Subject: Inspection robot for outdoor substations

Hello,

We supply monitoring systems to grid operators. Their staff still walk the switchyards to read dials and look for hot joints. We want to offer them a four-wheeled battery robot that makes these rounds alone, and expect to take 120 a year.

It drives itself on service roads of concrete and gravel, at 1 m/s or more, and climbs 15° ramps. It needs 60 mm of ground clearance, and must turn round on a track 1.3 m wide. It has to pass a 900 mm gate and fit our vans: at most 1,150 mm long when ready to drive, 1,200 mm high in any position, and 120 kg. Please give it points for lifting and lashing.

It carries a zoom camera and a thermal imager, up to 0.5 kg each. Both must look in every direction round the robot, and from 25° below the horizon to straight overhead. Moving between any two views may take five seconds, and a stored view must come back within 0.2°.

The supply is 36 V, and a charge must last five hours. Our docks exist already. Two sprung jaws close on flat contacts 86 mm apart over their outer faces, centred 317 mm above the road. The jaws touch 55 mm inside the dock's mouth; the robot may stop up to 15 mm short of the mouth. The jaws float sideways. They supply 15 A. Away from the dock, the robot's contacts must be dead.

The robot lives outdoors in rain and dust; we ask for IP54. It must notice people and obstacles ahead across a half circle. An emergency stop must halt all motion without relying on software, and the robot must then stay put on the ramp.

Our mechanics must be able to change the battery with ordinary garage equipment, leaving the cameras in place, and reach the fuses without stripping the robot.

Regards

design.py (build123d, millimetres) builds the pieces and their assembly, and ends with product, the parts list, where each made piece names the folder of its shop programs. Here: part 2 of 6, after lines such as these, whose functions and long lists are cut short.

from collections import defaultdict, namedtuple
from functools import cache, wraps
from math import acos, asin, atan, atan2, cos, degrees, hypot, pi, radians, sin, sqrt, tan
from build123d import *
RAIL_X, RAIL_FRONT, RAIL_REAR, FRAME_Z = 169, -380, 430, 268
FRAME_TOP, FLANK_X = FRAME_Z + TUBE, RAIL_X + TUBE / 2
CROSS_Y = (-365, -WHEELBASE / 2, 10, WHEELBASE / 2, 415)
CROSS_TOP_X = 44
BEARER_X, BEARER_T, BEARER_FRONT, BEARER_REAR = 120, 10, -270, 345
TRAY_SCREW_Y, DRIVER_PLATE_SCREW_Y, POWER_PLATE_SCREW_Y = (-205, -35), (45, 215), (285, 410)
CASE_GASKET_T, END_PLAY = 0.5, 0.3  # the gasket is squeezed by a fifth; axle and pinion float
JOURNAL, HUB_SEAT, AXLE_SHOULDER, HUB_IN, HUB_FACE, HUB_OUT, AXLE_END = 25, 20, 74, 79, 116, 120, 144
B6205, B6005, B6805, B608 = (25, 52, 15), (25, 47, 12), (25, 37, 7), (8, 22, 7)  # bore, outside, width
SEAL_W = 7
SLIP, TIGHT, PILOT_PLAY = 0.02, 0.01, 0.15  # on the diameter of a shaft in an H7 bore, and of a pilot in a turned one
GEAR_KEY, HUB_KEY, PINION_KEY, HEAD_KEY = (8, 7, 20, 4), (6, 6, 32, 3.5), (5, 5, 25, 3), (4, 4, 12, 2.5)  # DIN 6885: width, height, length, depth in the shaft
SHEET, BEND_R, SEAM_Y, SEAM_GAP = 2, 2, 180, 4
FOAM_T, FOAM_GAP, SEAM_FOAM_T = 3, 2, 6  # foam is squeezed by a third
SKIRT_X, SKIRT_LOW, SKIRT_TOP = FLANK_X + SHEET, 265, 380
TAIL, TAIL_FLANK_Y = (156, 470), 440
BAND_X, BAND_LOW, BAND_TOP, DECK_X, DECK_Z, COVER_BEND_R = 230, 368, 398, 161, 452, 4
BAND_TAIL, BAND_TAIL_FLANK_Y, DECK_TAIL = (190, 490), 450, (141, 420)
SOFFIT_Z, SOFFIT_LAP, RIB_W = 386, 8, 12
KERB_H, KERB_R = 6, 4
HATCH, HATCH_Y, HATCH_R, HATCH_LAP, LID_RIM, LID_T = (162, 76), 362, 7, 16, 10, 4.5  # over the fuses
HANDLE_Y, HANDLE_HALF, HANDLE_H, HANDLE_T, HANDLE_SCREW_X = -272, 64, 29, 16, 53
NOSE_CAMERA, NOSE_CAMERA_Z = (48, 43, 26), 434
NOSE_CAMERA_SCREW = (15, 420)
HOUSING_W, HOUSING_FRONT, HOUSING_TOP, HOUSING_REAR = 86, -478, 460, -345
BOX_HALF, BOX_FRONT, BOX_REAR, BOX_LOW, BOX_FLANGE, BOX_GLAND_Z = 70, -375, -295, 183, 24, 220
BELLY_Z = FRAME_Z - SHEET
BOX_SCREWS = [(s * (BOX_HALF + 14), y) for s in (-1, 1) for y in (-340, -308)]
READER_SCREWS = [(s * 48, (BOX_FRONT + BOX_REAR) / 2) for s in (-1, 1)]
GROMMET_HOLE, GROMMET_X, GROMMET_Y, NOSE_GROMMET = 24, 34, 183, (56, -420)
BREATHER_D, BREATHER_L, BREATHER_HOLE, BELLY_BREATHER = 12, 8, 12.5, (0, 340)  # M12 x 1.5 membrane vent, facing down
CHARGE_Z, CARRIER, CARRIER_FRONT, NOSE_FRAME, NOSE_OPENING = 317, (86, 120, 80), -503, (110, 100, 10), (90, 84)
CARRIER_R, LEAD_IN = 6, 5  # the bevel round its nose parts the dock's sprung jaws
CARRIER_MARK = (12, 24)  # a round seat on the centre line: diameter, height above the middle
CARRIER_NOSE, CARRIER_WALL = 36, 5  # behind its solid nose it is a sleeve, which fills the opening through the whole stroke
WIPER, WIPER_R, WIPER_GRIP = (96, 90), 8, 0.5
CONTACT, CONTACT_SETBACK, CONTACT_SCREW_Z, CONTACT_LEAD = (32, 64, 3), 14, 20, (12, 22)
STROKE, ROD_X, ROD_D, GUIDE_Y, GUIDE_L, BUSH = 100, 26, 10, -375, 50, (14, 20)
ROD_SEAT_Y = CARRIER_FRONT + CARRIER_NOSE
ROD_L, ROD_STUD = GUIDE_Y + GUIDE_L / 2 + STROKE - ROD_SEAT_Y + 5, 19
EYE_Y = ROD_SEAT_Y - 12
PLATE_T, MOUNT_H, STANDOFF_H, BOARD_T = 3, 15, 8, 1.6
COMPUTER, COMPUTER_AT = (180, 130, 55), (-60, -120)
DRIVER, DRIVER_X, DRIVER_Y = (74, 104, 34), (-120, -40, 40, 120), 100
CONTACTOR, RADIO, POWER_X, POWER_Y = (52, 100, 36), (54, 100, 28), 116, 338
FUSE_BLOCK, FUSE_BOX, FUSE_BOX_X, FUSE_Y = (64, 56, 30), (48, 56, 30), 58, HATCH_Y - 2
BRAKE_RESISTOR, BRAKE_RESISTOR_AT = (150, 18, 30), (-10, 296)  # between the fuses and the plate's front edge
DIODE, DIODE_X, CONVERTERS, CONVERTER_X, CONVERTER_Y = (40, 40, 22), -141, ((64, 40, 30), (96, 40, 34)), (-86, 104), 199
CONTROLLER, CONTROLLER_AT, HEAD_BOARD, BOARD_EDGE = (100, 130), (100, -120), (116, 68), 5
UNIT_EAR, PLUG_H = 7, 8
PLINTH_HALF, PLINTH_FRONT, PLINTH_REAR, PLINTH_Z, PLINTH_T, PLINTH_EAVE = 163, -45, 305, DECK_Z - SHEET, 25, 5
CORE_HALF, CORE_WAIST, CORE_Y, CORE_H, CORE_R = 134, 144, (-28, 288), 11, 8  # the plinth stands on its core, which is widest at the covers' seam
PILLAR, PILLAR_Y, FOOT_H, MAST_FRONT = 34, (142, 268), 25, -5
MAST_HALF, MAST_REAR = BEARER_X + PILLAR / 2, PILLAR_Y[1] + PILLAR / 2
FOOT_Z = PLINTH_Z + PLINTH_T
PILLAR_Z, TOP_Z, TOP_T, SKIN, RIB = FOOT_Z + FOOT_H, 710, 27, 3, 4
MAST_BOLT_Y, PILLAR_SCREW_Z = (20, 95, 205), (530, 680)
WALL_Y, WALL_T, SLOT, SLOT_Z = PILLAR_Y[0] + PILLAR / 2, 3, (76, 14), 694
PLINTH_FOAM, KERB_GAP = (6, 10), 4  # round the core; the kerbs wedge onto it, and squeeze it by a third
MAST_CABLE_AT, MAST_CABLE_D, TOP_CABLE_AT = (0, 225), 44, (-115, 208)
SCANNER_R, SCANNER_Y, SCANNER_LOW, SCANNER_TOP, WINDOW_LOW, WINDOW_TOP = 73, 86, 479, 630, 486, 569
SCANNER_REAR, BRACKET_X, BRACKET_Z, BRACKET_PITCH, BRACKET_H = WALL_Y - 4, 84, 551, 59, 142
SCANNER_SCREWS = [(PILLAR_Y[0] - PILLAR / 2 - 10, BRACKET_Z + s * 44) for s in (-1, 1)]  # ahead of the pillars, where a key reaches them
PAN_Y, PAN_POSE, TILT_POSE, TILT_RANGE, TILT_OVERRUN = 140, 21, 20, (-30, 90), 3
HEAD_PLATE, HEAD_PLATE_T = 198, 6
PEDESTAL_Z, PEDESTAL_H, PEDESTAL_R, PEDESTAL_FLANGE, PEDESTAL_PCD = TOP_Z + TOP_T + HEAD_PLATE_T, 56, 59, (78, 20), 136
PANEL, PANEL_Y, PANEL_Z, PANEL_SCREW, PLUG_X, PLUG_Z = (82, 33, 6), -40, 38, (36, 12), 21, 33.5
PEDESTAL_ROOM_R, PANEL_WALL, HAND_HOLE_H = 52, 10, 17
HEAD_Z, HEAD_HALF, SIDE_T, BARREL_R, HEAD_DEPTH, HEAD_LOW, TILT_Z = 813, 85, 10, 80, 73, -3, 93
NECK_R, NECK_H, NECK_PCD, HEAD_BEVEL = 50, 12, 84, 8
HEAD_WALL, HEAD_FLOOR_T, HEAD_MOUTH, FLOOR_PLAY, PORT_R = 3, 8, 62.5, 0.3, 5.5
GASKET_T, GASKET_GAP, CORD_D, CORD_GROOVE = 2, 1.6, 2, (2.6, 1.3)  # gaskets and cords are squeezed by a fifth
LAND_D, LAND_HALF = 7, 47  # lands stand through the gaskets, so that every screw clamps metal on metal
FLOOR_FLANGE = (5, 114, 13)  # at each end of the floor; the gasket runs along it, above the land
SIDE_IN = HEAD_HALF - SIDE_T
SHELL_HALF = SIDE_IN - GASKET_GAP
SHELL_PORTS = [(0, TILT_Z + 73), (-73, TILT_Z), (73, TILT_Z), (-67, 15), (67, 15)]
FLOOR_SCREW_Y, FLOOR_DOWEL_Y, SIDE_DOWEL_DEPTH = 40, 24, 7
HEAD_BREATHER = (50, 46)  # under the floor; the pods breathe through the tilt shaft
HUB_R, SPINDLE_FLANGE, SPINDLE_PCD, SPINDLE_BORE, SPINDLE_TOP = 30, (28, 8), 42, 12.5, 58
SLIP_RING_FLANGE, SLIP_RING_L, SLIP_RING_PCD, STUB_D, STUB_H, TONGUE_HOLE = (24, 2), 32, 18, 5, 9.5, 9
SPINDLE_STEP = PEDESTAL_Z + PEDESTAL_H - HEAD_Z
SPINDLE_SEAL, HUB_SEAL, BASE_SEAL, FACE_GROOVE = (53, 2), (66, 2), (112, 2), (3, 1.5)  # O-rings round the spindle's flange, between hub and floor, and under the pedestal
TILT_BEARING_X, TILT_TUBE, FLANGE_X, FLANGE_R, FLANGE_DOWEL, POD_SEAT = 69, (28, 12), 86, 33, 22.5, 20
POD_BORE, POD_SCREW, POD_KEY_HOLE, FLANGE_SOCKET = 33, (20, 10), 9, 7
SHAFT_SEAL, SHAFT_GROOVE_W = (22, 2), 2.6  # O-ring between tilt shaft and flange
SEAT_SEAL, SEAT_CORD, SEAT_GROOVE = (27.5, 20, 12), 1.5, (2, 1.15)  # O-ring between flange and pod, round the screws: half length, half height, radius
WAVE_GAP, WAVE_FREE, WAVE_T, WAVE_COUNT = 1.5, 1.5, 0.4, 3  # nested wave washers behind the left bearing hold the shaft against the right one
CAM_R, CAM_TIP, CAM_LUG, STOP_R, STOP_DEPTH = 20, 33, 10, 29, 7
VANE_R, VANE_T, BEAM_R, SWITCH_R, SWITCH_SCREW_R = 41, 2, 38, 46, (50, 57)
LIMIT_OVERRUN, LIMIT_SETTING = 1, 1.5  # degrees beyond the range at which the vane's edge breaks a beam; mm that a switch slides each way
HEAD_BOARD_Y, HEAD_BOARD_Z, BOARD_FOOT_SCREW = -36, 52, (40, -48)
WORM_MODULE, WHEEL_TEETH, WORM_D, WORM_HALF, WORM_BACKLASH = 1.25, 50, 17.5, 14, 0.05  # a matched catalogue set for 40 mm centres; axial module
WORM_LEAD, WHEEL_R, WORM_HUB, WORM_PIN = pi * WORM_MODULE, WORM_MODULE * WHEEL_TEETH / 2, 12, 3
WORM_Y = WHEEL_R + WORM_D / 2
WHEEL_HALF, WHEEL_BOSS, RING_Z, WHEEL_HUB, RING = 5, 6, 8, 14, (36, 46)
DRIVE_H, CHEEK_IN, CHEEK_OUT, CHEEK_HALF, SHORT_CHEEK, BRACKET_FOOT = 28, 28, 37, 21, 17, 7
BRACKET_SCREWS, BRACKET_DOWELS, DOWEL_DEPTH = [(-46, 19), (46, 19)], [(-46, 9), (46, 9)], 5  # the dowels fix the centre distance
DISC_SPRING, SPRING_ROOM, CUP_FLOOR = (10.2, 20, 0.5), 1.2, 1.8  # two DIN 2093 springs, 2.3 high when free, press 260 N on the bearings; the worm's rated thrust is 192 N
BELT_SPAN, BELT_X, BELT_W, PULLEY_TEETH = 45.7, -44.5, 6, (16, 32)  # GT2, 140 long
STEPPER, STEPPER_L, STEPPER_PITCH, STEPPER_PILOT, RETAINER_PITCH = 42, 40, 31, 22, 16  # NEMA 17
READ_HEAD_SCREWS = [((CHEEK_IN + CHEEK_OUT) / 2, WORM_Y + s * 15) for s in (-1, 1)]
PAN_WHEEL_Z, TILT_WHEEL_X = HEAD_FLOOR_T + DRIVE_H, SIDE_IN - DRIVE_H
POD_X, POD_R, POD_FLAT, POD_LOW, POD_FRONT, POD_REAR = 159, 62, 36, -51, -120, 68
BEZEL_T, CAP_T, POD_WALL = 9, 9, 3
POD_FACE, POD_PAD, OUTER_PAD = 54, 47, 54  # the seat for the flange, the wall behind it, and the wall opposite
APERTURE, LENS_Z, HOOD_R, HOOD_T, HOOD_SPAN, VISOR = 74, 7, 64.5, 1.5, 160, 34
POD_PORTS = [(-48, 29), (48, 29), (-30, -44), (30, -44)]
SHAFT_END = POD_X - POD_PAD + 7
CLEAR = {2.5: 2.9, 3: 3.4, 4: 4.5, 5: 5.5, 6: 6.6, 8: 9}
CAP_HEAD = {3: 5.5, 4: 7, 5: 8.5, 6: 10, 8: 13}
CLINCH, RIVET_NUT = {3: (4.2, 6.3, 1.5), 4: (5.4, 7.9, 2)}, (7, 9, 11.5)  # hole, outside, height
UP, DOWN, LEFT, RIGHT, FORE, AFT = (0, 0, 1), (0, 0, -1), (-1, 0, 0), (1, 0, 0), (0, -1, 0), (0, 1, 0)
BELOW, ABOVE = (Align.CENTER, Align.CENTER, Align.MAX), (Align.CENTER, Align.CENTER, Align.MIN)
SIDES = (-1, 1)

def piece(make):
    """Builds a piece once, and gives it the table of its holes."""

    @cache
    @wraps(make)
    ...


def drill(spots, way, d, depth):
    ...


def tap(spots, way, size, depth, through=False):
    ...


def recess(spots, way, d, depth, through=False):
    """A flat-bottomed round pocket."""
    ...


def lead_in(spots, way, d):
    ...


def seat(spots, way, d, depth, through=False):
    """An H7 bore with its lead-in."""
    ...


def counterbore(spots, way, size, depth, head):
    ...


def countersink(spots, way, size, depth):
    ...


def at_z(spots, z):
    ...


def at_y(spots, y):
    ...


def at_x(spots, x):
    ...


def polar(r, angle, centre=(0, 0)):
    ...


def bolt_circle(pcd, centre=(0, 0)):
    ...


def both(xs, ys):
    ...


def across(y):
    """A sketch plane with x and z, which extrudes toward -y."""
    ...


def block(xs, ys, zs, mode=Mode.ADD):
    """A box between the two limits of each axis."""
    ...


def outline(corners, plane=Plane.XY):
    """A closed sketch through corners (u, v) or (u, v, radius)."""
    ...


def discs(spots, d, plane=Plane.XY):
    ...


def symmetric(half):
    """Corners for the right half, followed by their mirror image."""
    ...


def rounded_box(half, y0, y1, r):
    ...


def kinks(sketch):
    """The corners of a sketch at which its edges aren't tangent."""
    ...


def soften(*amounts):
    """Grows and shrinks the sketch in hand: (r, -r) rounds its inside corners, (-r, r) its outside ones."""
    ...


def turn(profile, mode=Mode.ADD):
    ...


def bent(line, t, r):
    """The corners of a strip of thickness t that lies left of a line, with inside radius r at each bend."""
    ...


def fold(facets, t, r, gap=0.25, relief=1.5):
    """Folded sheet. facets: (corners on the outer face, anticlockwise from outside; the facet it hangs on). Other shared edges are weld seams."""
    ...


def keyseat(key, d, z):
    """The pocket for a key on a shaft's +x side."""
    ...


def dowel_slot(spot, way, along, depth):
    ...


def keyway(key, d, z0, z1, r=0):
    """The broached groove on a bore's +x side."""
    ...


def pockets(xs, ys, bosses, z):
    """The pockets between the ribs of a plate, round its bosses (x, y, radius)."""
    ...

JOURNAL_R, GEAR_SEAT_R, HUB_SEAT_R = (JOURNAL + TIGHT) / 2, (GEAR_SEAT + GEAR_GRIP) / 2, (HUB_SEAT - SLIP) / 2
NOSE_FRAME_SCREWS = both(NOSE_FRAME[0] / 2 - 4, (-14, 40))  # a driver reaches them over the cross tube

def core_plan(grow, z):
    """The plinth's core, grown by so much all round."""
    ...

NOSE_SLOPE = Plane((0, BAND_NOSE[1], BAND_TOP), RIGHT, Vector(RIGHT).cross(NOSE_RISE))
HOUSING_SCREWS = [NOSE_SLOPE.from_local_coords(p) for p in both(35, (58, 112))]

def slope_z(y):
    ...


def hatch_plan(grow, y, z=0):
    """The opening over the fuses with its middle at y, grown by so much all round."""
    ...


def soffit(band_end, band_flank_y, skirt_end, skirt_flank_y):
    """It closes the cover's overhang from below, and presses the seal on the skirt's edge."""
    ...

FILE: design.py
@piece
def make_rear_soffit():
    return soffit(BAND_TAIL, BAND_TAIL_FLANK_Y, TAIL, TAIL_FLANK_Y)


KERB_HALF, KERB_TOP, NOTCH_X = PLINTH_HALF - PLINTH_EAVE, DECK_Z + KERB_H, CORE_WAIST + KERB_GAP
LID_SCREWS = [(k * (HATCH[0] / 2 + HATCH_LAP - LID_RIM / 2), s * (HATCH[1] / 2 + HATCH_LAP - LID_RIM / 2)) for k in (-1, 0, 1) for s in SIDES]
HATCH_SCREWS = [(x, HATCH_Y + y) for x, y in LID_SCREWS]


def kerb(way):
    """An upstand round a cover's notch, under the plinth's eave: it keeps the deck's water out, and stiffens the edge that presses the gasket."""
    with BuildSketch(Plane.XY.offset(DECK_Z)) as plan:
        add(outline(rounded_box(KERB_HALF, PLINTH_FRONT + PLINTH_EAVE, PLINTH_REAR - PLINTH_EAVE, KERB_R)))
        if way > 0:  # it runs on round the hatch
            add(outline(rounded_box(HATCH[0] / 2 + HATCH_LAP, SEAM_Y, HATCH_Y + HATCH[1] / 2 + HATCH_LAP, HATCH_R)) - hatch_plan(0, HATCH_Y))
            fillet(kinks(plan), KERB_R)
        add(core_plan(KERB_GAP, 0), mode=Mode.SUBTRACT)
    extrude(plan.sketch, KERB_H, dir=UP)
    split(bisect_by=Plane((0, SEAM_Y + way * SEAM_GAP / 2, 0), z_dir=(0, way, 0)))


@piece
def make_front_kerb():
    with BuildPart() as plate:
        kerb(-1)
    return plate.part


@piece
def make_rear_kerb():
    with BuildPart() as plate:
        kerb(1)
        tap(at_z(HATCH_SCREWS, KERB_TOP), DOWN, 4, KERB_H, True)  # the deck closes them from below
    return plate.part


@piece
def make_hatch_lid():
    with BuildPart() as lid:
        extrude(hatch_plan(HATCH_LAP, 0), LID_T, dir=UP)
        chamfer(lid.edges().group_by(Axis.Z)[-1], 0.5)
        extrude(hatch_plan(HATCH_LAP - LID_RIM, 0), FOAM_GAP, dir=UP, mode=Mode.SUBTRACT)  # its rim lands on the kerb, outside the gasket
        drill(at_z(LID_SCREWS, 0), UP, CLEAR[4], LID_T)
    return lid.part


@piece
def make_hatch_gasket():
    with BuildPart() as gasket:
        extrude(hatch_plan(HATCH_LAP - LID_RIM - 0.3, 0) - hatch_plan(0, 0), FOAM_T, dir=DOWN)
    return gasket.part


COVER_END = [(BAND_X, BAND_TOP), (DECK_X, DECK_Z), (NOTCH_X, DECK_Z)]


@piece
def make_seam_rib():
    """It ties a cover's open end to its soffit, and backs the seal."""
    low, lip = SOFFIT_Z + SHEET, SKIRT_X - SOFFIT_LAP
    skin = bent([(BAND_X, low), *COVER_END], SHEET, COVER_BEND_R)[len(COVER_END) + 1:]
    with BuildPart() as rib:
        extrude(outline([*skin, (lip, low), (lip, DECK_Z - 3 * RIB_W, 10), (NOTCH_X, DECK_Z - RIB_W)], Plane.XZ), SHEET / 2, both=True)
    return rib.part


@piece
def make_cover_seal():
    """It follows the cover's end from the soffit's edge to the kerb's top."""
    with BuildPart() as seal:
        extrude(outline(bent([(BAND_X, BAND_LOW), *COVER_END], RIB_W, 1), Plane.XZ), SEAM_FOAM_T / 2, both=True)
        for xs, zs in (((SKIRT_X - SOFFIT_LAP, BAND_X - RIB_W), (SOFFIT_Z, SOFFIT_Z + RIB_W)), ((NOTCH_X, KERB_HALF), (DECK_Z - RIB_W, KERB_TOP))):
            block(xs, (-SEAM_FOAM_T / 2, SEAM_FOAM_T / 2), zs)
    return seal.part


@piece
def make_nose_frame():
    with BuildPart() as frame:
        with BuildSketch():
            RectangleRounded(*NOSE_FRAME[:2], 3)
            RectangleRounded(*NOSE_OPENING, 3.5, mode=Mode.SUBTRACT)
        extrude(amount=NOSE_FRAME[2])
        with BuildSketch():  # the wiper's recess
            RectangleRounded(*WIPER, WIPER_R)
        extrude(amount=GASKET_GAP, mode=Mode.SUBTRACT)
        tap(at_z(NOSE_FRAME_SCREWS, 0), UP, 3, 7)
    return frame.part


@piece
def make_nose_wiper():
    with BuildPart() as wiper:
        with BuildSketch():
            RectangleRounded(WIPER[0] - 0.6, WIPER[1] - 0.6, WIPER_R)
            RectangleRounded(CARRIER[0] - 2 * WIPER_GRIP, CARRIER[2] - 2 * WIPER_GRIP, CARRIER_R - WIPER_GRIP, mode=Mode.SUBTRACT)
        extrude(amount=GASKET_T)
    return wiper.part


@piece
def make_handle():
    with BuildPart() as handle:
        extrude(outline(symmetric([(HANDLE_HALF - 29, HANDLE_H - 9, 6), (HANDLE_HALF - 18, 0), (HANDLE_HALF, 0), (HANDLE_HALF - 20, HANDLE_H, 8)])), HANDLE_T / 2, both=True)
        tap(at_y(both(HANDLE_SCREW_X, [0]), 0), AFT, 5, 7.5)
    return handle.part


@piece
def make_camera_housing():
    back = HOUSING_FRONT + NOSE_CAMERA[2] - 1
    with BuildPart() as housing:
        side = [(HOUSING_FRONT, slope_z(HOUSING_FRONT)), (HOUSING_REAR, slope_z(HOUSING_REAR)), (HOUSING_REAR, slope_z(HOUSING_REAR) + 2), (-420, HOUSING_TOP - 1, 150), (HOUSING_FRONT, HOUSING_TOP)]
        extrude(outline(side, Plane.YZ), HOUSING_W / 2, both=True)
        extrude(outline(rounded_box(HOUSING_W / 2, BAND_LOW, HOUSING_TOP + 0.5, 11), across(HOUSING_REAR)), HOUSING_REAR - HOUSING_FRONT, dir=FORE, mode=Mode.INTERSECT)
        block((-27, 27), (HOUSING_FRONT + 8, back + 3), (NOSE_CAMERA_Z - NOSE_CAMERA[1] / 2 - 3, NOSE_CAMERA_Z))  # the camera's pocket reaches through the cover
        with BuildSketch(across(back)):
            with Locations((0, NOSE_CAMERA_Z)):
                RectangleRounded(NOSE_CAMERA[0] + 0.6, NOSE_CAMERA[1] + 0.6, 8)
        extrude(amount=NOSE_CAMERA[2], mode=Mode.SUBTRACT)
        block((-26, 26), (back + 3, -385), (BAND_TOP, HOUSING_TOP - 9), Mode.SUBTRACT)
        drill(at_y(both(NOSE_CAMERA_SCREW[0], NOSE_CAMERA_SCREW[1:]), back), AFT, CLEAR[3], 3)
        drill([(0, back, NOSE_CAMERA_Z + 4)], AFT, 12, 3)
        recess(HOUSING_SCREWS, NOSE_SLOPE.z_dir, 5, 8)  # M4 heat-set inserts
    return housing.part


@piece
def make_reader_box():
    plan = [(-BOX_HALF, BOX_REAR), (BOX_HALF, BOX_REAR), (BOX_HALF, BOX_FRONT), (-BOX_HALF, BOX_FRONT)]
    rim, facets = BELLY_Z - SHEET, [(at_z(plan, BOX_LOW), None)]
    for a, b in zip(plan, plan[1:] + plan[:1]):
        facets.append(([(*b, BOX_LOW), (*a, BOX_LOW), (*a, rim), (*b, rim)], 0))
        if a[0] == b[0]:
            out = a[0] * (1 + BOX_FLANGE / BOX_HALF)
            facets.append(([(*b, rim), (*a, rim), (out, a[1], rim), (out, b[1], rim)], len(facets) - 1))
    with BuildPart() as box:
        fold(facets, SHEET, BEND_R)  # its corners stay open, as drains
        extrude(outline(rounded_box(36, BOX_FRONT + 18, BOX_REAR - 18, 4), Plane.XY.offset(BOX_LOW)), SHEET, dir=UP, mode=Mode.SUBTRACT)  # the reader looks down
        drill(at_z(READER_SCREWS, BOX_LOW), UP, CLEAR[4], SHEET)
        drill(at_z(BOX_SCREWS, rim), UP, CLEAR[4], SHEET)
        drill([(BOX_HALF, READER_SCREWS[0][1], BOX_GLAND_Z)], LEFT, 12.5, SHEET)
    return box.part


# ---------------------------------------------------------------- charging head

CONTACT_Y, CONTACT_X = CARRIER_FRONT + CONTACT_SETBACK + CONTACT[0] / 2, CARRIER[0] / 2 - CONTACT[2]
SLEEVE_L = CARRIER[1] - CARRIER_NOSE


@piece
def make_contact_carrier():
    """Origin in the middle of its sleeve's floor."""
    width, _, height = CARRIER
    eye_y, contact_y = EYE_Y - ROD_SEAT_Y, CONTACT_Y - ROD_SEAT_Y
    with BuildPart() as carrier:
        extrude(outline(rounded_box(width / 2, -height / 2, height / 2, CARRIER_R), across(SLEEVE_L)), CARRIER[1], dir=FORE)
        chamfer(carrier.edges().group_by(Axis.Y)[0], LEAD_IN)
        block((-1, 1), (-CARRIER_NOSE, 0.6 - CARRIER_NOSE), (-height / 2, height / 2), Mode.SUBTRACT)  # centre line for the dock's guide
        recess([(0, -CARRIER_NOSE, CARRIER_MARK[1])], AFT, CARRIER_MARK[0], 0.6)
        with BuildSketch(across(SLEEVE_L)):
            RectangleRounded(width - 2 * CARRIER_WALL, height - 2 * CARRIER_WALL, 10.5)
        extrude(amount=SLEEVE_L, mode=Mode.SUBTRACT)
        tap(at_y(both(ROD_X, [0]), 0), FORE, 8, ROD_STUD + 2.5)
        recess([(0, 0, 0)], FORE, 14.5, 21)
        countersink([(0, eye_y, height / 2)], DOWN, 6, height / 2)  # a screw through the actuator's eye
        tap([(0, eye_y, -6)], DOWN, 6, 16)
        for s in SIDES:  # the contacts lie flush in the flanks, and their leads run inside
            with BuildSketch(Plane((s * CONTACT_X, contact_y, 0), (0, s, 0), (s, 0, 0))):
                RectangleRounded(CONTACT[0] + 0.4, CONTACT[1] + 0.4, 3.2)
            extrude(amount=CONTACT[2], mode=Mode.SUBTRACT)
            tap([(s * CONTACT_X, contact_y, z * CONTACT_SCREW_Z) for z in SIDES], (-s, 0, 0), 4, 11)
            drill([(s * CONTACT_X, contact_y + CONTACT_LEAD[0], CONTACT_LEAD[1])], (-s, 0, 0), 5, 3)
    return carrier.part


@piece
def make_charge_contact():
    with BuildPart() as contact:
        with BuildSketch():
            RectangleRounded(*CONTACT[:2], 3)
        extrude(amount=CONTACT[2])
        countersink([(0, s * CONTACT_SCREW_Z, CONTACT[2]) for s in SIDES], DOWN, 4, CONTACT[2])
    return contact.part


ROD_R = ROD_D / 2 - 0.02
GUIDE_ROD = [(0, -ROD_STUD), (4, -ROD_STUD, 0.8), (4, -2.5), (3, -2.5), (3, 0), (ROD_R, 0), (ROD_R, ROD_L, 0.8), (0, ROD_L)]


@piece
def make_guide_rod():
    with BuildPart() as rod:
        turn(GUIDE_ROD)
        drill([(ROD_R, 0, 15)], LEFT, 4, ROD_D)  # for a tommy bar
    return rod.part


CHARGE_RISE = CHARGE_Z - FRAME_TOP


@piece
def make_guide_block():
    with BuildPart() as guide:
        block((-CROSS_TOP_X - 8, CROSS_TOP_X + 8), (-GUIDE_L / 2, GUIDE_L / 2), (-CHARGE_RISE, 15))
        fillet(guide.edges().filter_by(Axis.Y).group_by(Axis.Z)[-1], 3)
        for s in SIDES:  # its front stands in the carrier's sleeve
            block((s * (CARRIER[0] / 2 - CARRIER_WALL - 2), s * CARRIER[0]), (-GUIDE_L / 2, RAIL_FRONT - GUIDE_Y), (-CHARGE_RISE, 15), Mode.SUBTRACT)
        seat(at_y(both(ROD_X, [0]), -GUIDE_L / 2), AFT, BUSH[0], GUIDE_L, True)
        recess([(0, -GUIDE_L / 2, 0)], AFT, 24, GUIDE_L, True)
        drill(at_z(both(CROSS_TOP_X, [CROSS_Y[0] - GUIDE_Y]), 15), DOWN, CLEAR[5], CHARGE_RISE + 15)
    return guide.part


CLEVIS_GAP, CLEVIS_HALF, CLEVIS_FOOT = 7.2, 11, 5


@piece
def make_actuator_clevis():
    foot = CLEVIS_FOOT - CHARGE_RISE
    with BuildPart() as clevis:
        side = [(CROSS_TOP_X + 8, -CHARGE_RISE), (CROSS_TOP_X + 8, foot), (CLEVIS_HALF, foot, 4.5), (CLEVIS_HALF, 9, 2), (CLEVIS_GAP, 9), (CLEVIS_GAP, foot, 4.5)]
        extrude(outline(symmetric(side), Plane.XZ), 10, both=True)
        drill(at_z(both(CROSS_TOP_X, [0]), foot), DOWN, CLEAR[5], CLEVIS_FOOT)
        drill([(CLEVIS_HALF, 0, 0)], LEFT, 6.1, 2 * CLEVIS_HALF)
    return clevis.part


# ---------------------------------------------------------------- equipment plates

def unit_screws(size, at):
    """The two holes in the ears of a boxed unit."""
    return [(at[0], at[1] + s * (size[1] / 2 + UNIT_EAR)) for s in SIDES]


def board_holes(size, at=(0, 0)):
    return [(at[0] + x, at[1] + y) for x, y in both(size[0] / 2 - BOARD_EDGE, [s * (size[1] / 2 - BOARD_EDGE) for s in SIDES])]


def equipment_plate(screw_y, margins, units):
    extrude(outline(rounded_box(RAIL_X + 11, screw_y[0] - margins[0], screw_y[1] + margins[1], 6)), PLATE_T, dir=UP)
    drill(at_z(both(RAIL_X, screw_y), PLATE_T), DOWN, CLEAR[5], PLATE_T)
    drill(at_z([p for unit in units for p in unit_screws(*unit)], PLATE_T), DOWN, CLINCH[4][0], PLATE_T)


@piece
def make_electronics_tray():
    with BuildPart() as tray:
        equipment_plate(TRAY_SCREW_Y, (12, 12), [(COMPUTER, COMPUTER_AT)])
        drill(at_z(board_holes(CONTROLLER, CONTROLLER_AT), PLATE_T), DOWN, 4.2, PLATE_T)  # M3 clinch standoffs
    return tray.part


DRIVERS = [(DRIVER, (x, DRIVER_Y)) for x in DRIVER_X]
SUPPLY_UNITS = {"Charge diode": (DIODE, (DIODE_X, CONVERTER_Y)), **{f"Converter {volts} V": (size, (x, CONVERTER_Y)) for volts, size, x in zip((12, 24), CONVERTERS, CONVERTER_X)}}


@piece
def make_driver_plate():
    with BuildPart() as plate:
        equipment_plate(DRIVER_PLATE_SCREW_Y, (12, 18), [*DRIVERS, *SUPPLY_UNITS.values()])
        extrude(outline(rounded_box(GROMMET_X + 16, GROMMET_Y - 13, GROMMET_Y + 13, 10)), PLATE_T, dir=UP, mode=Mode.SUBTRACT)  # cable way
    return plate.part


POWER_UNITS = {"Drive contactor": (CONTACTOR, (-POWER_X, POWER_Y)), "Driver fuse box": (FUSE_BOX, (-FUSE_BOX_X, FUSE_Y)), "Fuse block": (FUSE_BLOCK, (0, FUSE_Y)),
               "Branch fuse box": (FUSE_BOX, (FUSE_BOX_X, FUSE_Y)), "Radio bridge": (RADIO, (POWER_X, POWER_Y)), "Brake resistor": (BRAKE_RESISTOR, BRAKE_RESISTOR_AT)}


@piece
def make_power_plate():
    with BuildPart() as plate:
        equipment_plate(POWER_PLATE_SCREW_Y, (12, 12), POWER_UNITS.values())
    return plate.part


def bare_board(size):
    with BuildPart() as board:
        Box(*size, BOARD_T, align=ABOVE)
        drill(at_z(board_holes(size), 0), UP, 3.2, BOARD_T)
    return board.part


@piece
def make_motion_controller():
    return bare_board(CONTROLLER)


@piece
def make_head_board():
    return bare_board(HEAD_BOARD)


# ---------------------------------------------------------------- mast

MAST_BOLTS, PILLARS = both(BEARER_X, MAST_BOLT_Y), both(BEARER_X, PILLAR_Y)
PEDESTAL_SCREWS = bolt_circle(PEDESTAL_PCD, (0, PAN_Y))
PILLAR_L = TOP_Z - PILLAR_Z


@piece
def make_mast_plinth():
    with BuildPart() as plinth:
        extrude(core_plan(0, 0), CORE_H, dir=UP)
        extrude(outline(rounded_box(PLINTH_HALF, PLINTH_FRONT, PLINTH_REAR, 4), Plane.XY.offset(CORE_H)), PLINTH_T - CORE_H, dir=UP)
        xs, ys = (-BEARER_X - 9, -40, 40, BEARER_X + 9), (CORE_Y[0] + 5, PILLAR_Y[0], CORE_Y[1] - 5)
        bosses = [(*p, 13) for p in both(BEARER_X + 2, (*MAST_BOLT_Y, PILLAR_Y[0]))] + [(*p, 18) for p in both(BEARER_X + 3, [PILLAR_Y[1] + 5])]
        extrude(pockets(xs, ys, bosses, 0), PLINTH_T - SKIN, dir=UP, mode=Mode.SUBTRACT)
        drill(at_z(MAST_BOLTS, 0), UP, CLEAR[6], PLINTH_T)
        counterbore(at_z(PILLARS, 0), UP, 6, PLINTH_T, CORE_H)
        recess(at_z([MAST_CABLE_AT], PLINTH_T - SKIN), UP, MAST_CABLE_D, SKIN, True)
    return plinth.part


@piece
def make_foot_rail():
    with BuildPart() as rail:
        extrude(outline(rounded_box(PILLAR / 2, MAST_FRONT, MAST_REAR, 3)), FOOT_H, dir=UP)
        counterbore([(0, y, FOOT_H) for y in MAST_BOLT_Y], DOWN, 6, FOOT_H, 9)
        drill([(0, y, FOOT_H) for y in PILLAR_Y], DOWN, CLEAR[6], FOOT_H)
    return rail.part


PILLAR_WALL, PILLAR_BACK = 2.5, 6


def pillar_section():
    """A square tube with a screw port on four webs, and a thick back for threads."""
    insides = [PILLAR / 2 - wall for wall in (PILLAR_BACK, *[PILLAR_WALL] * 3)]
    return RectangleRounded(PILLAR, PILLAR, 3) - Circle(2.5) - [Rot(0, 0, 90 * k) * outline(symmetric([(3.6, 5, 1), (y - 1.4, y, 1)])) for k, y in enumerate(insides)]


@piece
def make_mast_pillar():
    section = pillar_section()
    with BuildPart() as pillar:
        extrude(section, PILLAR_L, dir=UP)
        tap([(0, 0, 0)], UP, 6, 18)
        tap([(0, 0, PILLAR_L)], DOWN, 6, 18)
        tap([(0, PILLAR / 2, z - PILLAR_Z) for z in PILLAR_SCREW_Z], FORE, 4, PILLAR_BACK, True)
    return pillar.part


@piece
def make_mast_top():
    rib_x, edge = PEDESTAL_SCREWS[0][0], RIB / 2
    with BuildPart() as top:
        extrude(outline(rounded_box(MAST_HALF, MAST_FRONT, MAST_REAR, 3)), TOP_T, dir=UP)
        xs, ys = (edge - MAST_HALF, -rib_x, rib_x, MAST_HALF - edge), (MAST_FRONT + edge, WALL_Y + WALL_T / 2, MAST_REAR - edge)  # the cross rib closes the mast above its wall
        bosses = [(*p, 22) for p in both(BEARER_X + 5, (PILLAR_Y[0] - 2, PILLAR_Y[1] + 4))] + [(*p, 8) for p in PEDESTAL_SCREWS]
        extrude(pockets(xs, ys, bosses, 0), TOP_T - SKIN, dir=UP, mode=Mode.SUBTRACT)
        counterbore(at_z(PILLARS, TOP_T), DOWN, 6, TOP_T, 7)
        tap(at_z(PEDESTAL_SCREWS, TOP_T), DOWN, 6, 16)
        recess(at_z([TOP_CABLE_AT], TOP_T - SKIN), UP, GROMMET_HOLE, SKIN, True)
    return top.part


BRACKET_SCREW_Z = [BRACKET_Z + k * BRACKET_PITCH for k in (-1, 0, 1)]


@piece
def make_mast_wall():
    between = BEARER_X - PILLAR / 2 - 0.5
    with BuildPart() as wall:
        extrude(outline(symmetric([(between, FOOT_Z + 0.5, 1), (between, PILLAR_Z + 0.5, 0.5), (MAST_HALF - 1, PILLAR_Z + 0.5, 1), (MAST_HALF - 1, TOP_Z - 0.5, 1)]), across(WALL_Y)), WALL_T, dir=AFT)
        with BuildSketch(across(WALL_Y)):
            with Locations((0, SLOT_Z)):
                SlotOverall(*SLOT)
        extrude(amount=-WALL_T, mode=Mode.SUBTRACT)
        drill(at_y(both(BEARER_X, PILLAR_SCREW_Z), WALL_Y), AFT, CLEAR[4], WALL_T)
        drill(at_y(both(BRACKET_X, BRACKET_SCREW_Z), WALL_Y), AFT, CLINCH[4][0], WALL_T)
    return wall.part


MAST_COVER_T = 1.5


@piece
def make_mast_cover():
    half = MAST_HALF + 0.3
    with BuildPart() as shell:
        extrude(outline(bent(symmetric([(-half, WALL_Y + 1), (-half, MAST_REAR)]), MAST_COVER_T, BEND_R), Plane.XY.offset(FOOT_Z + 1)), TOP_Z + TOP_T - FOOT_Z - 2, dir=UP)
        drill(at_y(both(BEARER_X, PILLAR_SCREW_Z), MAST_REAR), AFT, CLEAR[4], MAST_COVER_T)
    return shell.part


@piece
def make_scanner_bracket():
    """Origin at the outer corner of its bend; the flange runs along x."""
    flange = BRACKET_X - SCANNER_R
    with BuildPart() as bracket:
        extrude(outline(bent([(flange + 7, 0), (0, 0), (0, SCANNER_SCREWS[0][0] - WALL_Y - 10)], SHEET, BEND_R)), BRACKET_H / 2, both=True)
        fillet(bracket.edges().filter_by(Axis.Y).group_by(Axis.X)[-1], 9)
        drill([(flange, 0, z - BRACKET_Z) for z in BRACKET_SCREW_Z], FORE, CLEAR[4], SHEET)
        drill([(0, y - WALL_Y, z - BRACKET_Z) for y, z in SCANNER_SCREWS], RIGHT, 7.5, SHEET)  # wide, to level the scanner
    return bracket.part


# ---------------------------------------------------------------- pan axis

@piece
def make_head_plate():
    """It closes the pedestal from below."""
    with BuildPart() as plate:
        with BuildSketch():
            RectangleRounded(HEAD_PLATE, HEAD_PLATE, 8)
        extrude(amount=HEAD_PLATE_T)
        drill(at_z(bolt_circle(PEDESTAL_PCD), 0), UP, CLEAR[6], HEAD_PLATE_T)
    return plate.part


SPINDLE_SEAT = PEDESTAL_H - SPINDLE_FLANGE[1]
PEDESTAL_ROOM_H = SPINDLE_SEAT - 6
PEDESTAL = [(12.5, 0), (PEDESTAL_FLANGE[0], 0, 0.5), (*PEDESTAL_FLANGE, 1.5), (PEDESTAL_R, PEDESTAL_FLANGE[1]), (PEDESTAL_R, PEDESTAL_H, 2), (SPINDLE_FLANGE[0], PEDESTAL_H, 1),
            (SPINDLE_FLANGE[0], SPINDLE_SEAT), (12.5, SPINDLE_SEAT)]
PANEL_SCREWS, PLUGS = both(PANEL_SCREW[0], [PANEL_Z + s * PANEL_SCREW[1] for s in SIDES]), both(PLUG_X, [PLUG_Z])

def hand_hole(plane):
    """The slip ring's leads are drawn out through it, and wired to the panel's sockets."""
    with BuildSketch(plane) as sketch:
        with Locations((0, PLUG_Z)):
            SlotCenterToCenter(2 * PLUG_X, HAND_HOLE_H)
    return sketch.sketch


def panel_outline():
    return outline(rounded_box(PANEL[0] / 2, PANEL_Z - PANEL[1] / 2, PANEL_Z + PANEL[1] / 2, 3))


def face_groove(seal):
    """In a piece's underside; the greased O-ring sits on its inner wall."""
    r, (width, depth) = seal[0] / 2, FACE_GROOVE
    turn([(r, 0), (r + width, 0), (r + width, depth), (r, depth)], Mode.SUBTRACT)


@piece
def make_pedestal():
    with BuildPart() as pedestal:
        turn(PEDESTAL)
        face_groove(BASE_SEAL)
        with BuildSketch() as room:
            Circle(PEDESTAL_ROOM_R)
            split(bisect_by=across(PANEL_Y + PANEL_WALL), keep=Keep.BOTTOM)
            fillet(kinks(room), 8.5)
        extrude(amount=PEDESTAL_ROOM_H, mode=Mode.SUBTRACT)
        block((-PEDESTAL_R, PEDESTAL_R), (-PEDESTAL_R, PANEL_Y), (PEDESTAL_FLANGE[1], PEDESTAL_H), Mode.SUBTRACT)
        extrude(hand_hole(across(PANEL_Y)), PANEL_WALL, dir=AFT, mode=Mode.SUBTRACT)
        tap(at_y(PANEL_SCREWS, PANEL_Y), AFT, 3, 7)
        drill(at_z(bolt_circle(PEDESTAL_PCD), PEDESTAL_FLANGE[1]), DOWN, CLEAR[6], PEDESTAL_FLANGE[1])
        drill(at_z(bolt_circle(SPINDLE_PCD), SPINDLE_SEAT), DOWN, CLEAR[4], SPINDLE_SEAT - PEDESTAL_ROOM_H)
    return pedestal.part


@piece
def make_socket_panel():
    with BuildPart() as panel:
        extrude(panel_outline(), PANEL[2], dir=UP)
        drill(at_z(PANEL_SCREWS, PANEL[2]), DOWN, CLEAR[3], PANEL[2])
        tap(at_z(PLUGS, PANEL[2]), DOWN, 12, PANEL[2], True)
    return panel.part


@piece
def make_panel_gasket():
    with BuildPart() as gasket:
        extrude(panel_outline() - hand_hole(Plane.XY), CASE_GASKET_T, dir=UP)
        drill(at_z(PANEL_SCREWS, 0), UP, CLEAR[3], CASE_GASKET_T)
    return gasket.part


LOW_BEARING_Z = HEAD_FLOOR_T - B6005[2]
HUB_TOP = PAN_WHEEL_Z - WHEEL_BOSS
HIGH_BEARING_Z, PAN_NUT_Z = HUB_TOP - B6005[2], PAN_WHEEL_Z + WHEEL_HUB
SPINDLE_LOW = SPINDLE_STEP - SPINDLE_FLANGE[1]
SPINDLE_RIM, SPINDLE_SEAL_Z = SPINDLE_FLANGE[0] - PILOT_PLAY / 2, SPINDLE_LOW + SPINDLE_FLANGE[1] / 2
SPINDLE_GROOVE = [SPINDLE_SEAL_Z + s * SHAFT_GROOVE_W / 2 for s in SIDES]
SPINDLE = [(SPINDLE_BORE / 2, SPINDLE_LOW, 0.8), (SPINDLE_RIM, SPINDLE_LOW, 0.8), (SPINDLE_RIM, SPINDLE_GROOVE[0]), *[(SPINDLE_SEAL[0] / 2, z) for z in SPINDLE_GROOVE], (SPINDLE_RIM, SPINDLE_GROOVE[1]),
           (SPINDLE_RIM, SPINDLE_STEP, 0.3), (15, SPINDLE_STEP), (15, LOW_BEARING_Z, 0.8), (JOURNAL_R, LOW_BEARING_Z),
           (JOURNAL_R, PAN_NUT_Z - 3), (11.3, PAN_NUT_Z - 3), (11.3, PAN_NUT_Z), (JOURNAL / 2, PAN_NUT_Z), (JOURNAL / 2, SPINDLE_TOP, 1), (SPINDLE_BORE / 2, SPINDLE_TOP, 0.5)]
WHEEL_KEY_Z = 2
SLIP_RING_SCREWS = [polar(SLIP_RING_PCD / 2, 120 * k) for k in range(3)]


@piece
def make_pan_spindle():
    with BuildPart() as spindle:
        turn(SPINDLE)
        keyseat(HEAD_KEY, JOURNAL, PAN_WHEEL_Z + WHEEL_KEY_Z)
        tap(at_z(bolt_circle(SPINDLE_PCD), SPINDLE_LOW), UP, 4, SPINDLE_FLANGE[1], True)
        tap(at_z(SLIP_RING_SCREWS, SPINDLE_TOP), DOWN, 2.5, 5)
    return spindle.part


HUB_BORE_R = (B6005[1] - 2 * TIGHT) / 2  # N7 seats
PAN_HUB = [(HUB_BORE_R, -NECK_H, 0.5), (NECK_R, -NECK_H, 1), (NECK_R, 0, 0.3), (HUB_R - SLIP / 2, 0), (HUB_R - SLIP / 2, HUB_TOP, 0.8), (HUB_BORE_R, HUB_TOP, 0.5), (HUB_BORE_R, HIGH_BEARING_Z),
           (20, HIGH_BEARING_Z), (20, HEAD_FLOOR_T), (HUB_BORE_R, HEAD_FLOOR_T)]


@piece
def make_pan_hub():
    with BuildPart() as hub:
        turn(PAN_HUB)
        counterbore(at_z(bolt_circle(NECK_PCD), -NECK_H), UP, 4, NECK_H, 6)
    return hub.part


SPACER = [(12.6, 0), (15, 0, 0.3), (15, HIGH_BEARING_Z - HEAD_FLOOR_T, 0.3), (12.6, HIGH_BEARING_Z - HEAD_FLOOR_T)]


@piece
def make_bearing_spacer():
    with BuildPart() as spacer:
        turn(SPACER)
    return spacer.part


FLOOR_SCREWS, BOARD_FOOT_SCREWS = [(s * FLOOR_SCREW_Y, HEAD_FLOOR_T / 2) for s in SIDES], both(BOARD_FOOT_SCREW[0], BOARD_FOOT_SCREW[1:])


FLOOR_DOWELS, FLOOR_HALF = both(FLOOR_DOWEL_Y, [HEAD_FLOOR_T / 2]), HEAD_MOUTH - FLOOR_PLAY


@piece
def make_head_floor():
    with BuildPart() as floor:
        Box(2 * SHELL_HALF, 2 * FLOOR_HALF, HEAD_FLOOR_T, align=ABOVE)
        chamfer(floor.edges().filter_by(Axis.X).group_by(Axis.Z)[-1], 0.8)  # lead-in for the shell's cords
        with Locations(*both(SHELL_HALF - FLOOR_FLANGE[0] / 2, [0])):
            Box(*FLOOR_FLANGE, align=ABOVE)
        seat([(0, 0, 0)], UP, 2 * HUB_R, HEAD_FLOOR_T, True)
        face_groove(HUB_SEAL)
        tap(at_z(bolt_circle(NECK_PCD) + BRACKET_SCREWS + BOARD_FOOT_SCREWS, 0), UP, 4, HEAD_FLOOR_T, True)
        tap([(*HEAD_BREATHER, 0)], UP, BREATHER_D, HEAD_FLOOR_T, True)
        seat(at_z(BRACKET_DOWELS, 0), UP, 4, HEAD_FLOOR_T, True)
        lead_in(at_z(BRACKET_DOWELS, HEAD_FLOOR_T), DOWN, 4)
        for s in SIDES:
            tap(at_x(FLOOR_SCREWS, s * SHELL_HALF), (-s, 0, 0), 4, 11)
            seat(at_x(FLOOR_DOWELS, s * SHELL_HALF), (-s, 0, 0), 4, 6)
    return floor.part


def head_outline(inset, plane, foot=((HEAD_DEPTH - HEAD_BEVEL, HEAD_LOW, 2), (HEAD_DEPTH, HEAD_LOW + HEAD_BEVEL, 2))):
    """The barrel over the box, seen from the side; foot gives the box's lower corners."""
    with BuildSketch(plane) as sketch:
        add(outline(symmetric([*foot, (HEAD_DEPTH - inset, TILT_Z)])))
        with Locations((0, TILT_Z)):
            Circle(BARREL_R - inset)
        fillet([v for v in kinks(sketch) if v.Y > TILT_Z / 2], 7 + inset)
    return sketch.sketch


def head_room(plane):
    """The inside of the shell, round its screw ports and down through its mouth."""
    lip = SHELL_PORTS[-1][1]
    with BuildSketch(plane) as sketch:
        add(head_outline(HEAD_WALL, Plane.XY, [(HEAD_MOUTH, 2 * HEAD_LOW), (HEAD_MOUTH, lip), (HEAD_DEPTH - HEAD_WALL, lip)]))
        with Locations(*SHELL_PORTS):
            Circle(PORT_R, mode=Mode.SUBTRACT)
        fillet([v for v in kinks(sketch) if v.Y > HEAD_FLOOR_T], 1)
    return sketch.sketch


def shell_section(plane):
    grooves = outline(rounded_box(HEAD_MOUTH + CORD_GROOVE[1], *[(HEAD_FLOOR_T + s * CORD_GROOVE[0]) / 2 for s in SIDES], 0.4), plane)
    return head_outline(0, plane) - head_room(plane) - grooves - discs(SHELL_PORTS, 3.3, plane)


@piece
def make_head_shell():
    section = shell_section(Plane.YZ)
    with BuildPart() as shell:
        extrude(section, SHELL_HALF, both=True)
        for s in SIDES:
            tap(at_x(SHELL_PORTS, s * SHELL_HALF), (-s, 0, 0), 4, 11)
    return shell.part


@piece
def make_head_gasket():
    with BuildPart() as gasket:
        extrude(head_outline(0, Plane.XY) - (head_room(Plane.XY) & outline(rounded_box(BARREL_R, FLOOR_FLANGE[2], 2 * TILT_Z, 0))), GASKET_T, dir=UP)
        extrude(outline(rounded_box(LAND_HALF + 0.5, 2 * HEAD_LOW, HEAD_FLOOR_T + 0.5, 3)), GASKET_T, dir=UP, mode=Mode.SUBTRACT)
        drill(at_z(SHELL_PORTS, 0), UP, LAND_D, GASKET_T)  # it hangs on the lands
    return gasket.part


# ---------------------------------------------------------------- tilt axis

TILT_SWING = (TILT_RANGE[1] - TILT_RANGE[0]) / 2
STOP_PINS = [polar(STOP_R, 270 + s * (TILT_SWING + TILT_OVERRUN + degrees(asin((CAM_LUG / 2 + 3) / STOP_R))), (0, TILT_Z)) for s in SIDES]
LIMIT_ANGLES = [270 + s * (TILT_SWING + LIMIT_OVERRUN + degrees(asin(CAM_LUG / 2 / BEAM_R))) for s in SIDES]
LIMIT_SCREWS = [polar(r, a, (0, TILT_Z)) for a in LIMIT_ANGLES for r in SWITCH_SCREW_R]
TILT_BRACKET_SCREWS, TILT_BRACKET_DOWELS = [[(x, TILT_Z + y) for x, y in spots] for spots in (BRACKET_SCREWS, BRACKET_DOWELS)]


@piece
def make_head_side():
    """z runs outward from its inner face; both sides are the same piece."""
    boss, axis = SIDE_IN - TILT_BEARING_X, [(0, TILT_Z)]
    with BuildPart() as side:
        extrude(head_outline(0, Plane.XY), SIDE_T, dir=UP)
        chamfer(side.edges().group_by(Axis.Z)[-1], 1.5)
        with Locations(*axis):
            Cylinder(24, boss, align=BELOW)
        extrude(discs(SHELL_PORTS, LAND_D) + outline(rounded_box(LAND_HALF, 0, HEAD_FLOOR_T, 3)), GASKET_GAP, dir=DOWN)
        seat(at_z(axis, -boss), UP, B6805[1], B6805[2])
        recess(at_z(axis, B6805[2] - boss), UP, 33, SIDE_T + boss - B6805[2], True)
        seat(at_z(axis, SIDE_T), DOWN, B6805[1], SEAL_W)
        counterbore(at_z(SHELL_PORTS + FLOOR_SCREWS, SIDE_T), DOWN, 4, SIDE_T + GASKET_GAP, 4.5)
        seat([(*FLOOR_DOWELS[0], -GASKET_GAP)], UP, 4, SIDE_DOWEL_DEPTH)
        dowel_slot((*FLOOR_DOWELS[1], -GASKET_GAP), UP, RIGHT, SIDE_DOWEL_DEPTH)
        tap(at_z(TILT_BRACKET_SCREWS, 0), UP, 4, 6.2)
        seat(at_z(TILT_BRACKET_DOWELS, 0), UP, 4, DOWEL_DEPTH)
        tap(at_z(LIMIT_SCREWS, 0), UP, 3, 6)
        seat(at_z(STOP_PINS, 0), UP, 6, STOP_DEPTH)
    return side.part


POD_NUT_X, WHEEL_SHOULDER = POD_X - POD_PAD, TILT_WHEEL_X - WHEEL_HUB
FLANGE_SHOULDER, SHAFT_SEAL_X = FLANGE_X + FLANGE_SOCKET, FLANGE_X + FLANGE_SOCKET / 2
CAM_IN, CAM_OUT, CAM_KEY_X, FLANGE_KEY_X = TILT_WHEEL_X + WHEEL_BOSS, TILT_BEARING_X - 1, TILT_BEARING_X - 8, FLANGE_SHOULDER + 8
SHAFT_GROOVE = [SHAFT_SEAL_X + s * SHAFT_GROOVE_W / 2 for s in SIDES]
LEFT_SHOULDER = WAVE_GAP - TILT_BEARING_X
SHAFT_STUB = [(JOURNAL_R, SHAFT_GROOVE[0]), *[(SHAFT_SEAL[0] / 2, x) for x in SHAFT_GROOVE], (JOURNAL_R, SHAFT_GROOVE[1]), (JOURNAL_R, FLANGE_SHOULDER, 0.8), ((POD_SEAT - SLIP) / 2, FLANGE_SHOULDER),
              ((POD_SEAT - SLIP) / 2, POD_NUT_X - 2), (9.2, POD_NUT_X - 2), (9.2, POD_NUT_X), (POD_SEAT / 2, POD_NUT_X), (POD_SEAT / 2, SHAFT_END, 0.7), (TILT_TUBE[1] / 2, SHAFT_END)]
TILT_SHAFT = [*[(c[0], -c[1], *c[2:]) for c in reversed(SHAFT_STUB)], (JOURNAL_R, LEFT_SHOULDER), (TILT_TUBE[0] / 2, LEFT_SHOULDER), (TILT_TUBE[0] / 2, WHEEL_SHOULDER), (JOURNAL_R, WHEEL_SHOULDER), *SHAFT_STUB]
SHAFT_KEYS = [(POD_SEAT, -FLANGE_KEY_X), (JOURNAL, TILT_WHEEL_X - WHEEL_KEY_Z), (JOURNAL, CAM_KEY_X), (POD_SEAT, FLANGE_KEY_X)]
SHAFT_CABLE_X = (-58, -40)


@piece
def make_tilt_shaft():
    with BuildPart() as shaft:
        turn(TILT_SHAFT)
        for d, x in SHAFT_KEYS:
            keyseat(HEAD_KEY, d, x)
        with BuildSketch(Plane.YZ):  # way in for the cameras' cables
            with Locations((0, sum(SHAFT_CABLE_X) / 2)):
                SlotCenterToCenter(SHAFT_CABLE_X[1] - SHAFT_CABLE_X[0], 10, rotation=90)
        extrude(amount=TILT_TUBE[0], mode=Mode.SUBTRACT)
    return shaft.part


@piece
def make_tilt_cam():
    """Its lug meets the stop pins, and ends in a vane for the limit switches."""
    length, toward = TILT_BEARING_X - CAM_IN, Rot(0, 0, 180 + sum(TILT_RANGE) / 2)
    with BuildPart() as cam:
        for tip, thick in ((CAM_TIP, CAM_OUT - CAM_IN), (VANE_R, VANE_T)):
            with BuildSketch(Plane.XY.offset(CAM_OUT - CAM_IN)) as lobe:
                Circle(CAM_R)
                with Locations(toward * Pos(tip / 2, 0)):
                    RectangleRounded(tip, CAM_LUG, 2)
                fillet(kinks(lobe), 3.5)
            extrude(amount=-thick)
        Cylinder(TILT_TUBE[0] / 2 + 0.4, length, align=ABOVE)
        seat([(0, 0, 0)], UP, JOURNAL, length, True)
        keyway(HEAD_KEY, JOURNAL, 0, length)
    return cam.part


FLANGE_T = POD_X - POD_FACE - FLANGE_X
FLANGE_L = POD_NUT_X - FLANGE_X
PILOT_R, SOCKET_R = (POD_BORE - PILOT_PLAY) / 2, JOURNAL / 2 + 0.05
POD_FLANGE = [(SOCKET_R, 0, 0.8), (FLANGE_R, 0, 1), (FLANGE_R, FLANGE_T, 0.5), (PILOT_R, FLANGE_T), (PILOT_R, FLANGE_L, 0.5), (POD_SEAT / 2, FLANGE_L, 0.5), (POD_SEAT / 2, FLANGE_SOCKET, 0.5), (SOCKET_R, FLANGE_SOCKET)]
POD_SCREWS = both(POD_SCREW[0], [s * POD_SCREW[1] for s in SIDES])


@piece
def make_pod_flange():
    """Its nut is tightened in the open, to 25 N m; the pod then goes on over the nut."""
    with BuildPart() as flange:
        turn(POD_FLANGE)
        keyway(HEAD_KEY, POD_SEAT, FLANGE_SOCKET, FLANGE_L)
        seat([(0, s * FLANGE_DOWEL, FLANGE_T) for s in SIDES], DOWN, 4, 7)
        tap([(z, y, FLANGE_T) for y, z in POD_SCREWS], DOWN, 5, 11)
    return flange.part


# ---------------------------------------------------------------- worm drive

WORM_NECK, WORM_END, WORM_PIN_X = 5.5, BELT_X - 10.5, (WORM_HALF + CHEEK_IN) / 2
WORM_SEAT_FIT = 0.009  # the middle of m5
NEAR_BEARING_X = SPRING_ROOM + CUP_FLOOR - CHEEK_OUT
WORM_SHOULDER, WORM_SEAT_R, PULLEY_SEAT_R = NEAR_BEARING_X + B608[2], (B608[0] + WORM_SEAT_FIT) / 2, (B608[0] - SLIP) / 2
WORM_SHAFT = [(0, WORM_END), (PULLEY_SEAT_R, WORM_END, 0.5), (PULLEY_SEAT_R, -CHEEK_OUT), (WORM_SEAT_R, 1 - CHEEK_OUT), (WORM_SEAT_R, WORM_SHOULDER), (WORM_NECK, WORM_SHOULDER), (WORM_NECK, -WORM_HALF),
              (WORM_SEAT_R, -WORM_HALF), (WORM_SEAT_R, CHEEK_IN + B608[2], 0.5), (0, CHEEK_IN + B608[2])]
WORM_FLAT = (3.5, WORM_END + 6)


@piece
def make_worm_shaft():
    with BuildPart() as shaft:
        turn(WORM_SHAFT)
        block((WORM_FLAT[0], 5), (-4, 4), (WORM_END, WORM_FLAT[1]), Mode.SUBTRACT)
        seat([(WORM_SEAT_R, 0, WORM_PIN_X)], LEFT, WORM_PIN, 2 * WORM_SEAT_R, True)
    return shaft.part


CUP_R, CUP_ROOM_R, CUP_END = B608[1] / 2 - 0.03, DISC_SPRING[1] / 2 + 0.15, SPRING_ROOM + CUP_FLOOR
SPRING_CUP = [(4.5, SPRING_ROOM), (CUP_ROOM_R, SPRING_ROOM), (CUP_ROOM_R, 0.3), (CUP_R, 0.3), (CUP_R, CUP_END, 0.2), (9.5, CUP_END), (9.5, CUP_END - 0.3), (4.5, CUP_END - 0.3)]


@piece
def make_spring_cup():
    """It guides the disc springs, and presses on the bearing's outer ring alone; z = 0 is the retainer's face."""
    with BuildPart() as cup:
        turn(SPRING_CUP)
    return cup.part


STEPPER_SCREWS = [(WORM_Y + a * STEPPER_PITCH / 2, BELT_SPAN + b * STEPPER_PITCH / 2) for a in SIDES for b in SIDES]
BELT_TAKE_UP = 1  # the stepper slides so far to tension its belt
RETAINER_SCREWS = [(WORM_Y, s * RETAINER_PITCH) for s in SIDES]


@piece
def make_worm_bracket():
    foot, top, cheek = BRACKET_FOOT - DRIVE_H, BELT_SPAN + CHEEK_HALF, CHEEK_OUT - CHEEK_IN
    ear, ear_y, toe, near = BRACKET_SCREWS[1][0] + 6, BRACKET_SCREWS[1][1], BRACKET_DOWELS[1][1] - 5, WORM_Y - CHEEK_HALF
    side = [(-ear, -DRIVE_H), (ear, -DRIVE_H), (ear, foot), (CHEEK_OUT, foot, 4.5), (CHEEK_OUT, SHORT_CHEEK), (CHEEK_IN, SHORT_CHEEK), (CHEEK_IN, foot, 6.5),
            (-CHEEK_IN, foot, 6.5), (-CHEEK_IN, top), (-CHEEK_OUT, top), (-CHEEK_OUT, foot, 4.5), (-ear, foot)]
    with BuildPart() as bracket:
        extrude(outline(side, across(toe)), WORM_Y + CHEEK_HALF - toe, dir=AFT)
        block((-ear, ear), (0, near), (foot, top), Mode.SUBTRACT)
        block((-CHEEK_OUT, CHEEK_OUT), (0, near), (-DRIVE_H, top), Mode.SUBTRACT)
        block((-CHEEK_IN, CHEEK_IN), (0, HUB_R + 1.5), (-DRIVE_H, top), Mode.SUBTRACT)
        for s in SIDES:
            block((s * CHEEK_OUT, s * ear), (ear_y + 9, 2 * WORM_Y), (-DRIVE_H, top), Mode.SUBTRACT)
        drill(at_z(BRACKET_SCREWS, foot), DOWN, CLEAR[4], BRACKET_FOOT)
        seat(at_z(BRACKET_DOWELS, -DRIVE_H), UP, 4, BRACKET_FOOT, True)
        lead_in(at_z(BRACKET_DOWELS, foot), DOWN, 4)
        seat([(-CHEEK_OUT, WORM_Y, 0)], RIGHT, B608[1], CHEEK_OUT + CHEEK_IN + B608[2])
        drill([(CHEEK_IN + B608[2], WORM_Y, 0)], RIGHT, 16, cheek - B608[2])
        drill([(-CHEEK_OUT, WORM_Y, BELT_SPAN)], RIGHT, STEPPER_PILOT + BELT_TAKE_UP, cheek)
        drill(at_x(STEPPER_SCREWS, -CHEEK_OUT), RIGHT, 3 + BELT_TAKE_UP, cheek)
        recess(at_x(STEPPER_SCREWS, -CHEEK_OUT), RIGHT, CAP_HEAD[3] + BELT_TAKE_UP + 0.5, 3)
        tap(at_x(RETAINER_SCREWS, -CHEEK_OUT), RIGHT, 3, cheek, True)
        tap(at_z(READ_HEAD_SCREWS, SHORT_CHEEK), DOWN, 3, 6)
    return bracket.part


@piece
def make_bearing_retainer():
    with BuildPart() as retainer:
        extrude(outline(symmetric([(4, -RETAINER_PITCH - 5, 3), (14, 0, 10), (4, RETAINER_PITCH + 5, 3)])), SHEET, dir=UP)
        drill([(0, 0, 0)], UP, 9, SHEET)
        drill([(0, s * RETAINER_PITCH, 0) for s in SIDES], UP, CLEAR[3], SHEET)
    return retainer.part


TONGUE_Z = SPINDLE_TOP + 5


@piece
def make_board_bracket():
    """It carries the head's board, and its tongue turns the slip ring by a rubber bush."""
    half, high, toe = HEAD_BOARD[0] / 2 + 2, HEAD_BOARD_Z + HEAD_BOARD[1] / 2 + 2, BOARD_FOOT_SCREW[1] - 7
    with BuildPart() as bracket:
        extrude(outline(bent([(toe, HEAD_FLOOR_T), (HEAD_BOARD_Y, HEAD_FLOOR_T), (HEAD_BOARD_Y, high)], SHEET, BEND_R), Plane.YZ), half, both=True)
        block((-13, 13), (toe, 0), (TONGUE_Z - 6, high), Mode.SUBTRACT)
        extrude(outline(bent([(HEAD_BOARD_Y, TONGUE_Z - 8), (HEAD_BOARD_Y, TONGUE_Z), (9, TONGUE_Z)], SHEET, BEND_R), Plane.YZ), 10, both=True)
        drill(at_z(BOARD_FOOT_SCREWS, HEAD_FLOOR_T), UP, CLEAR[4], SHEET)
        drill(at_y(board_holes(HEAD_BOARD, (0, HEAD_BOARD_Z)), HEAD_BOARD_Y), FORE, 4.2, SHEET)  # M3 clinch standoffs
        drill([(0, 0, TONGUE_Z)], UP, TONGUE_HOLE, SHEET)
    return bracket.part


# ---------------------------------------------------------------- pods

def pod_outline(inset, plane):
    """Round above, with two slanted facets down to a flat bottom."""
    r = POD_R - inset
    waist, low = polar(r, -14), (POD_FLAT - 0.5 * inset, POD_LOW + inset)
    with BuildSketch(plane) as sketch:
        with BuildLine():
            ThreePointArc(waist, (0, r), (-waist[0], waist[1]))
            Polyline(waist, low, (-low[0], low[1]), (-waist[0], waist[1]))
        make_face()
        fillet(kinks(sketch), 8 - inset)
    return sketch.sketch


def pod_room(plane, side=0):
    """The inside of a pod, with a pad on each side, a rib on top and four screw ports. A tube's pad is thicker toward the head."""
    left, right = [POD_PAD if s == -side else OUTER_PAD for s in SIDES]
    with BuildSketch(plane) as sketch:
        add(pod_outline(POD_WALL, Plane.XY))
        with Locations(((right - left) / 2, 0)):
            Rectangle(left + right, 4 * POD_R, mode=Mode.INTERSECT)
        with Locations((0, POD_R)):
            Rectangle(12, 20, mode=Mode.SUBTRACT)
        with Locations(*POD_PORTS):
            Circle(PORT_R, mode=Mode.SUBTRACT)
        soften(-0.8, 0.8)
    return sketch.sketch


def pod_section(plane, side):
    """One extrusion serves both pods, end for end."""
    ridge = discs([(0, 0)], 2 * HOOD_R, plane) & outline(rounded_box(8, POD_R - 3, HOOD_R + 1, 0), plane)
    return pod_outline(0, plane) + ridge - pod_room(plane, side) - discs(POD_PORTS, 3.3, plane)


def seat_seal_plan(grow, plane):
    long, high, r = [size + grow for size in SEAT_SEAL]
    return outline(rounded_box(long, -high, high, r), plane)
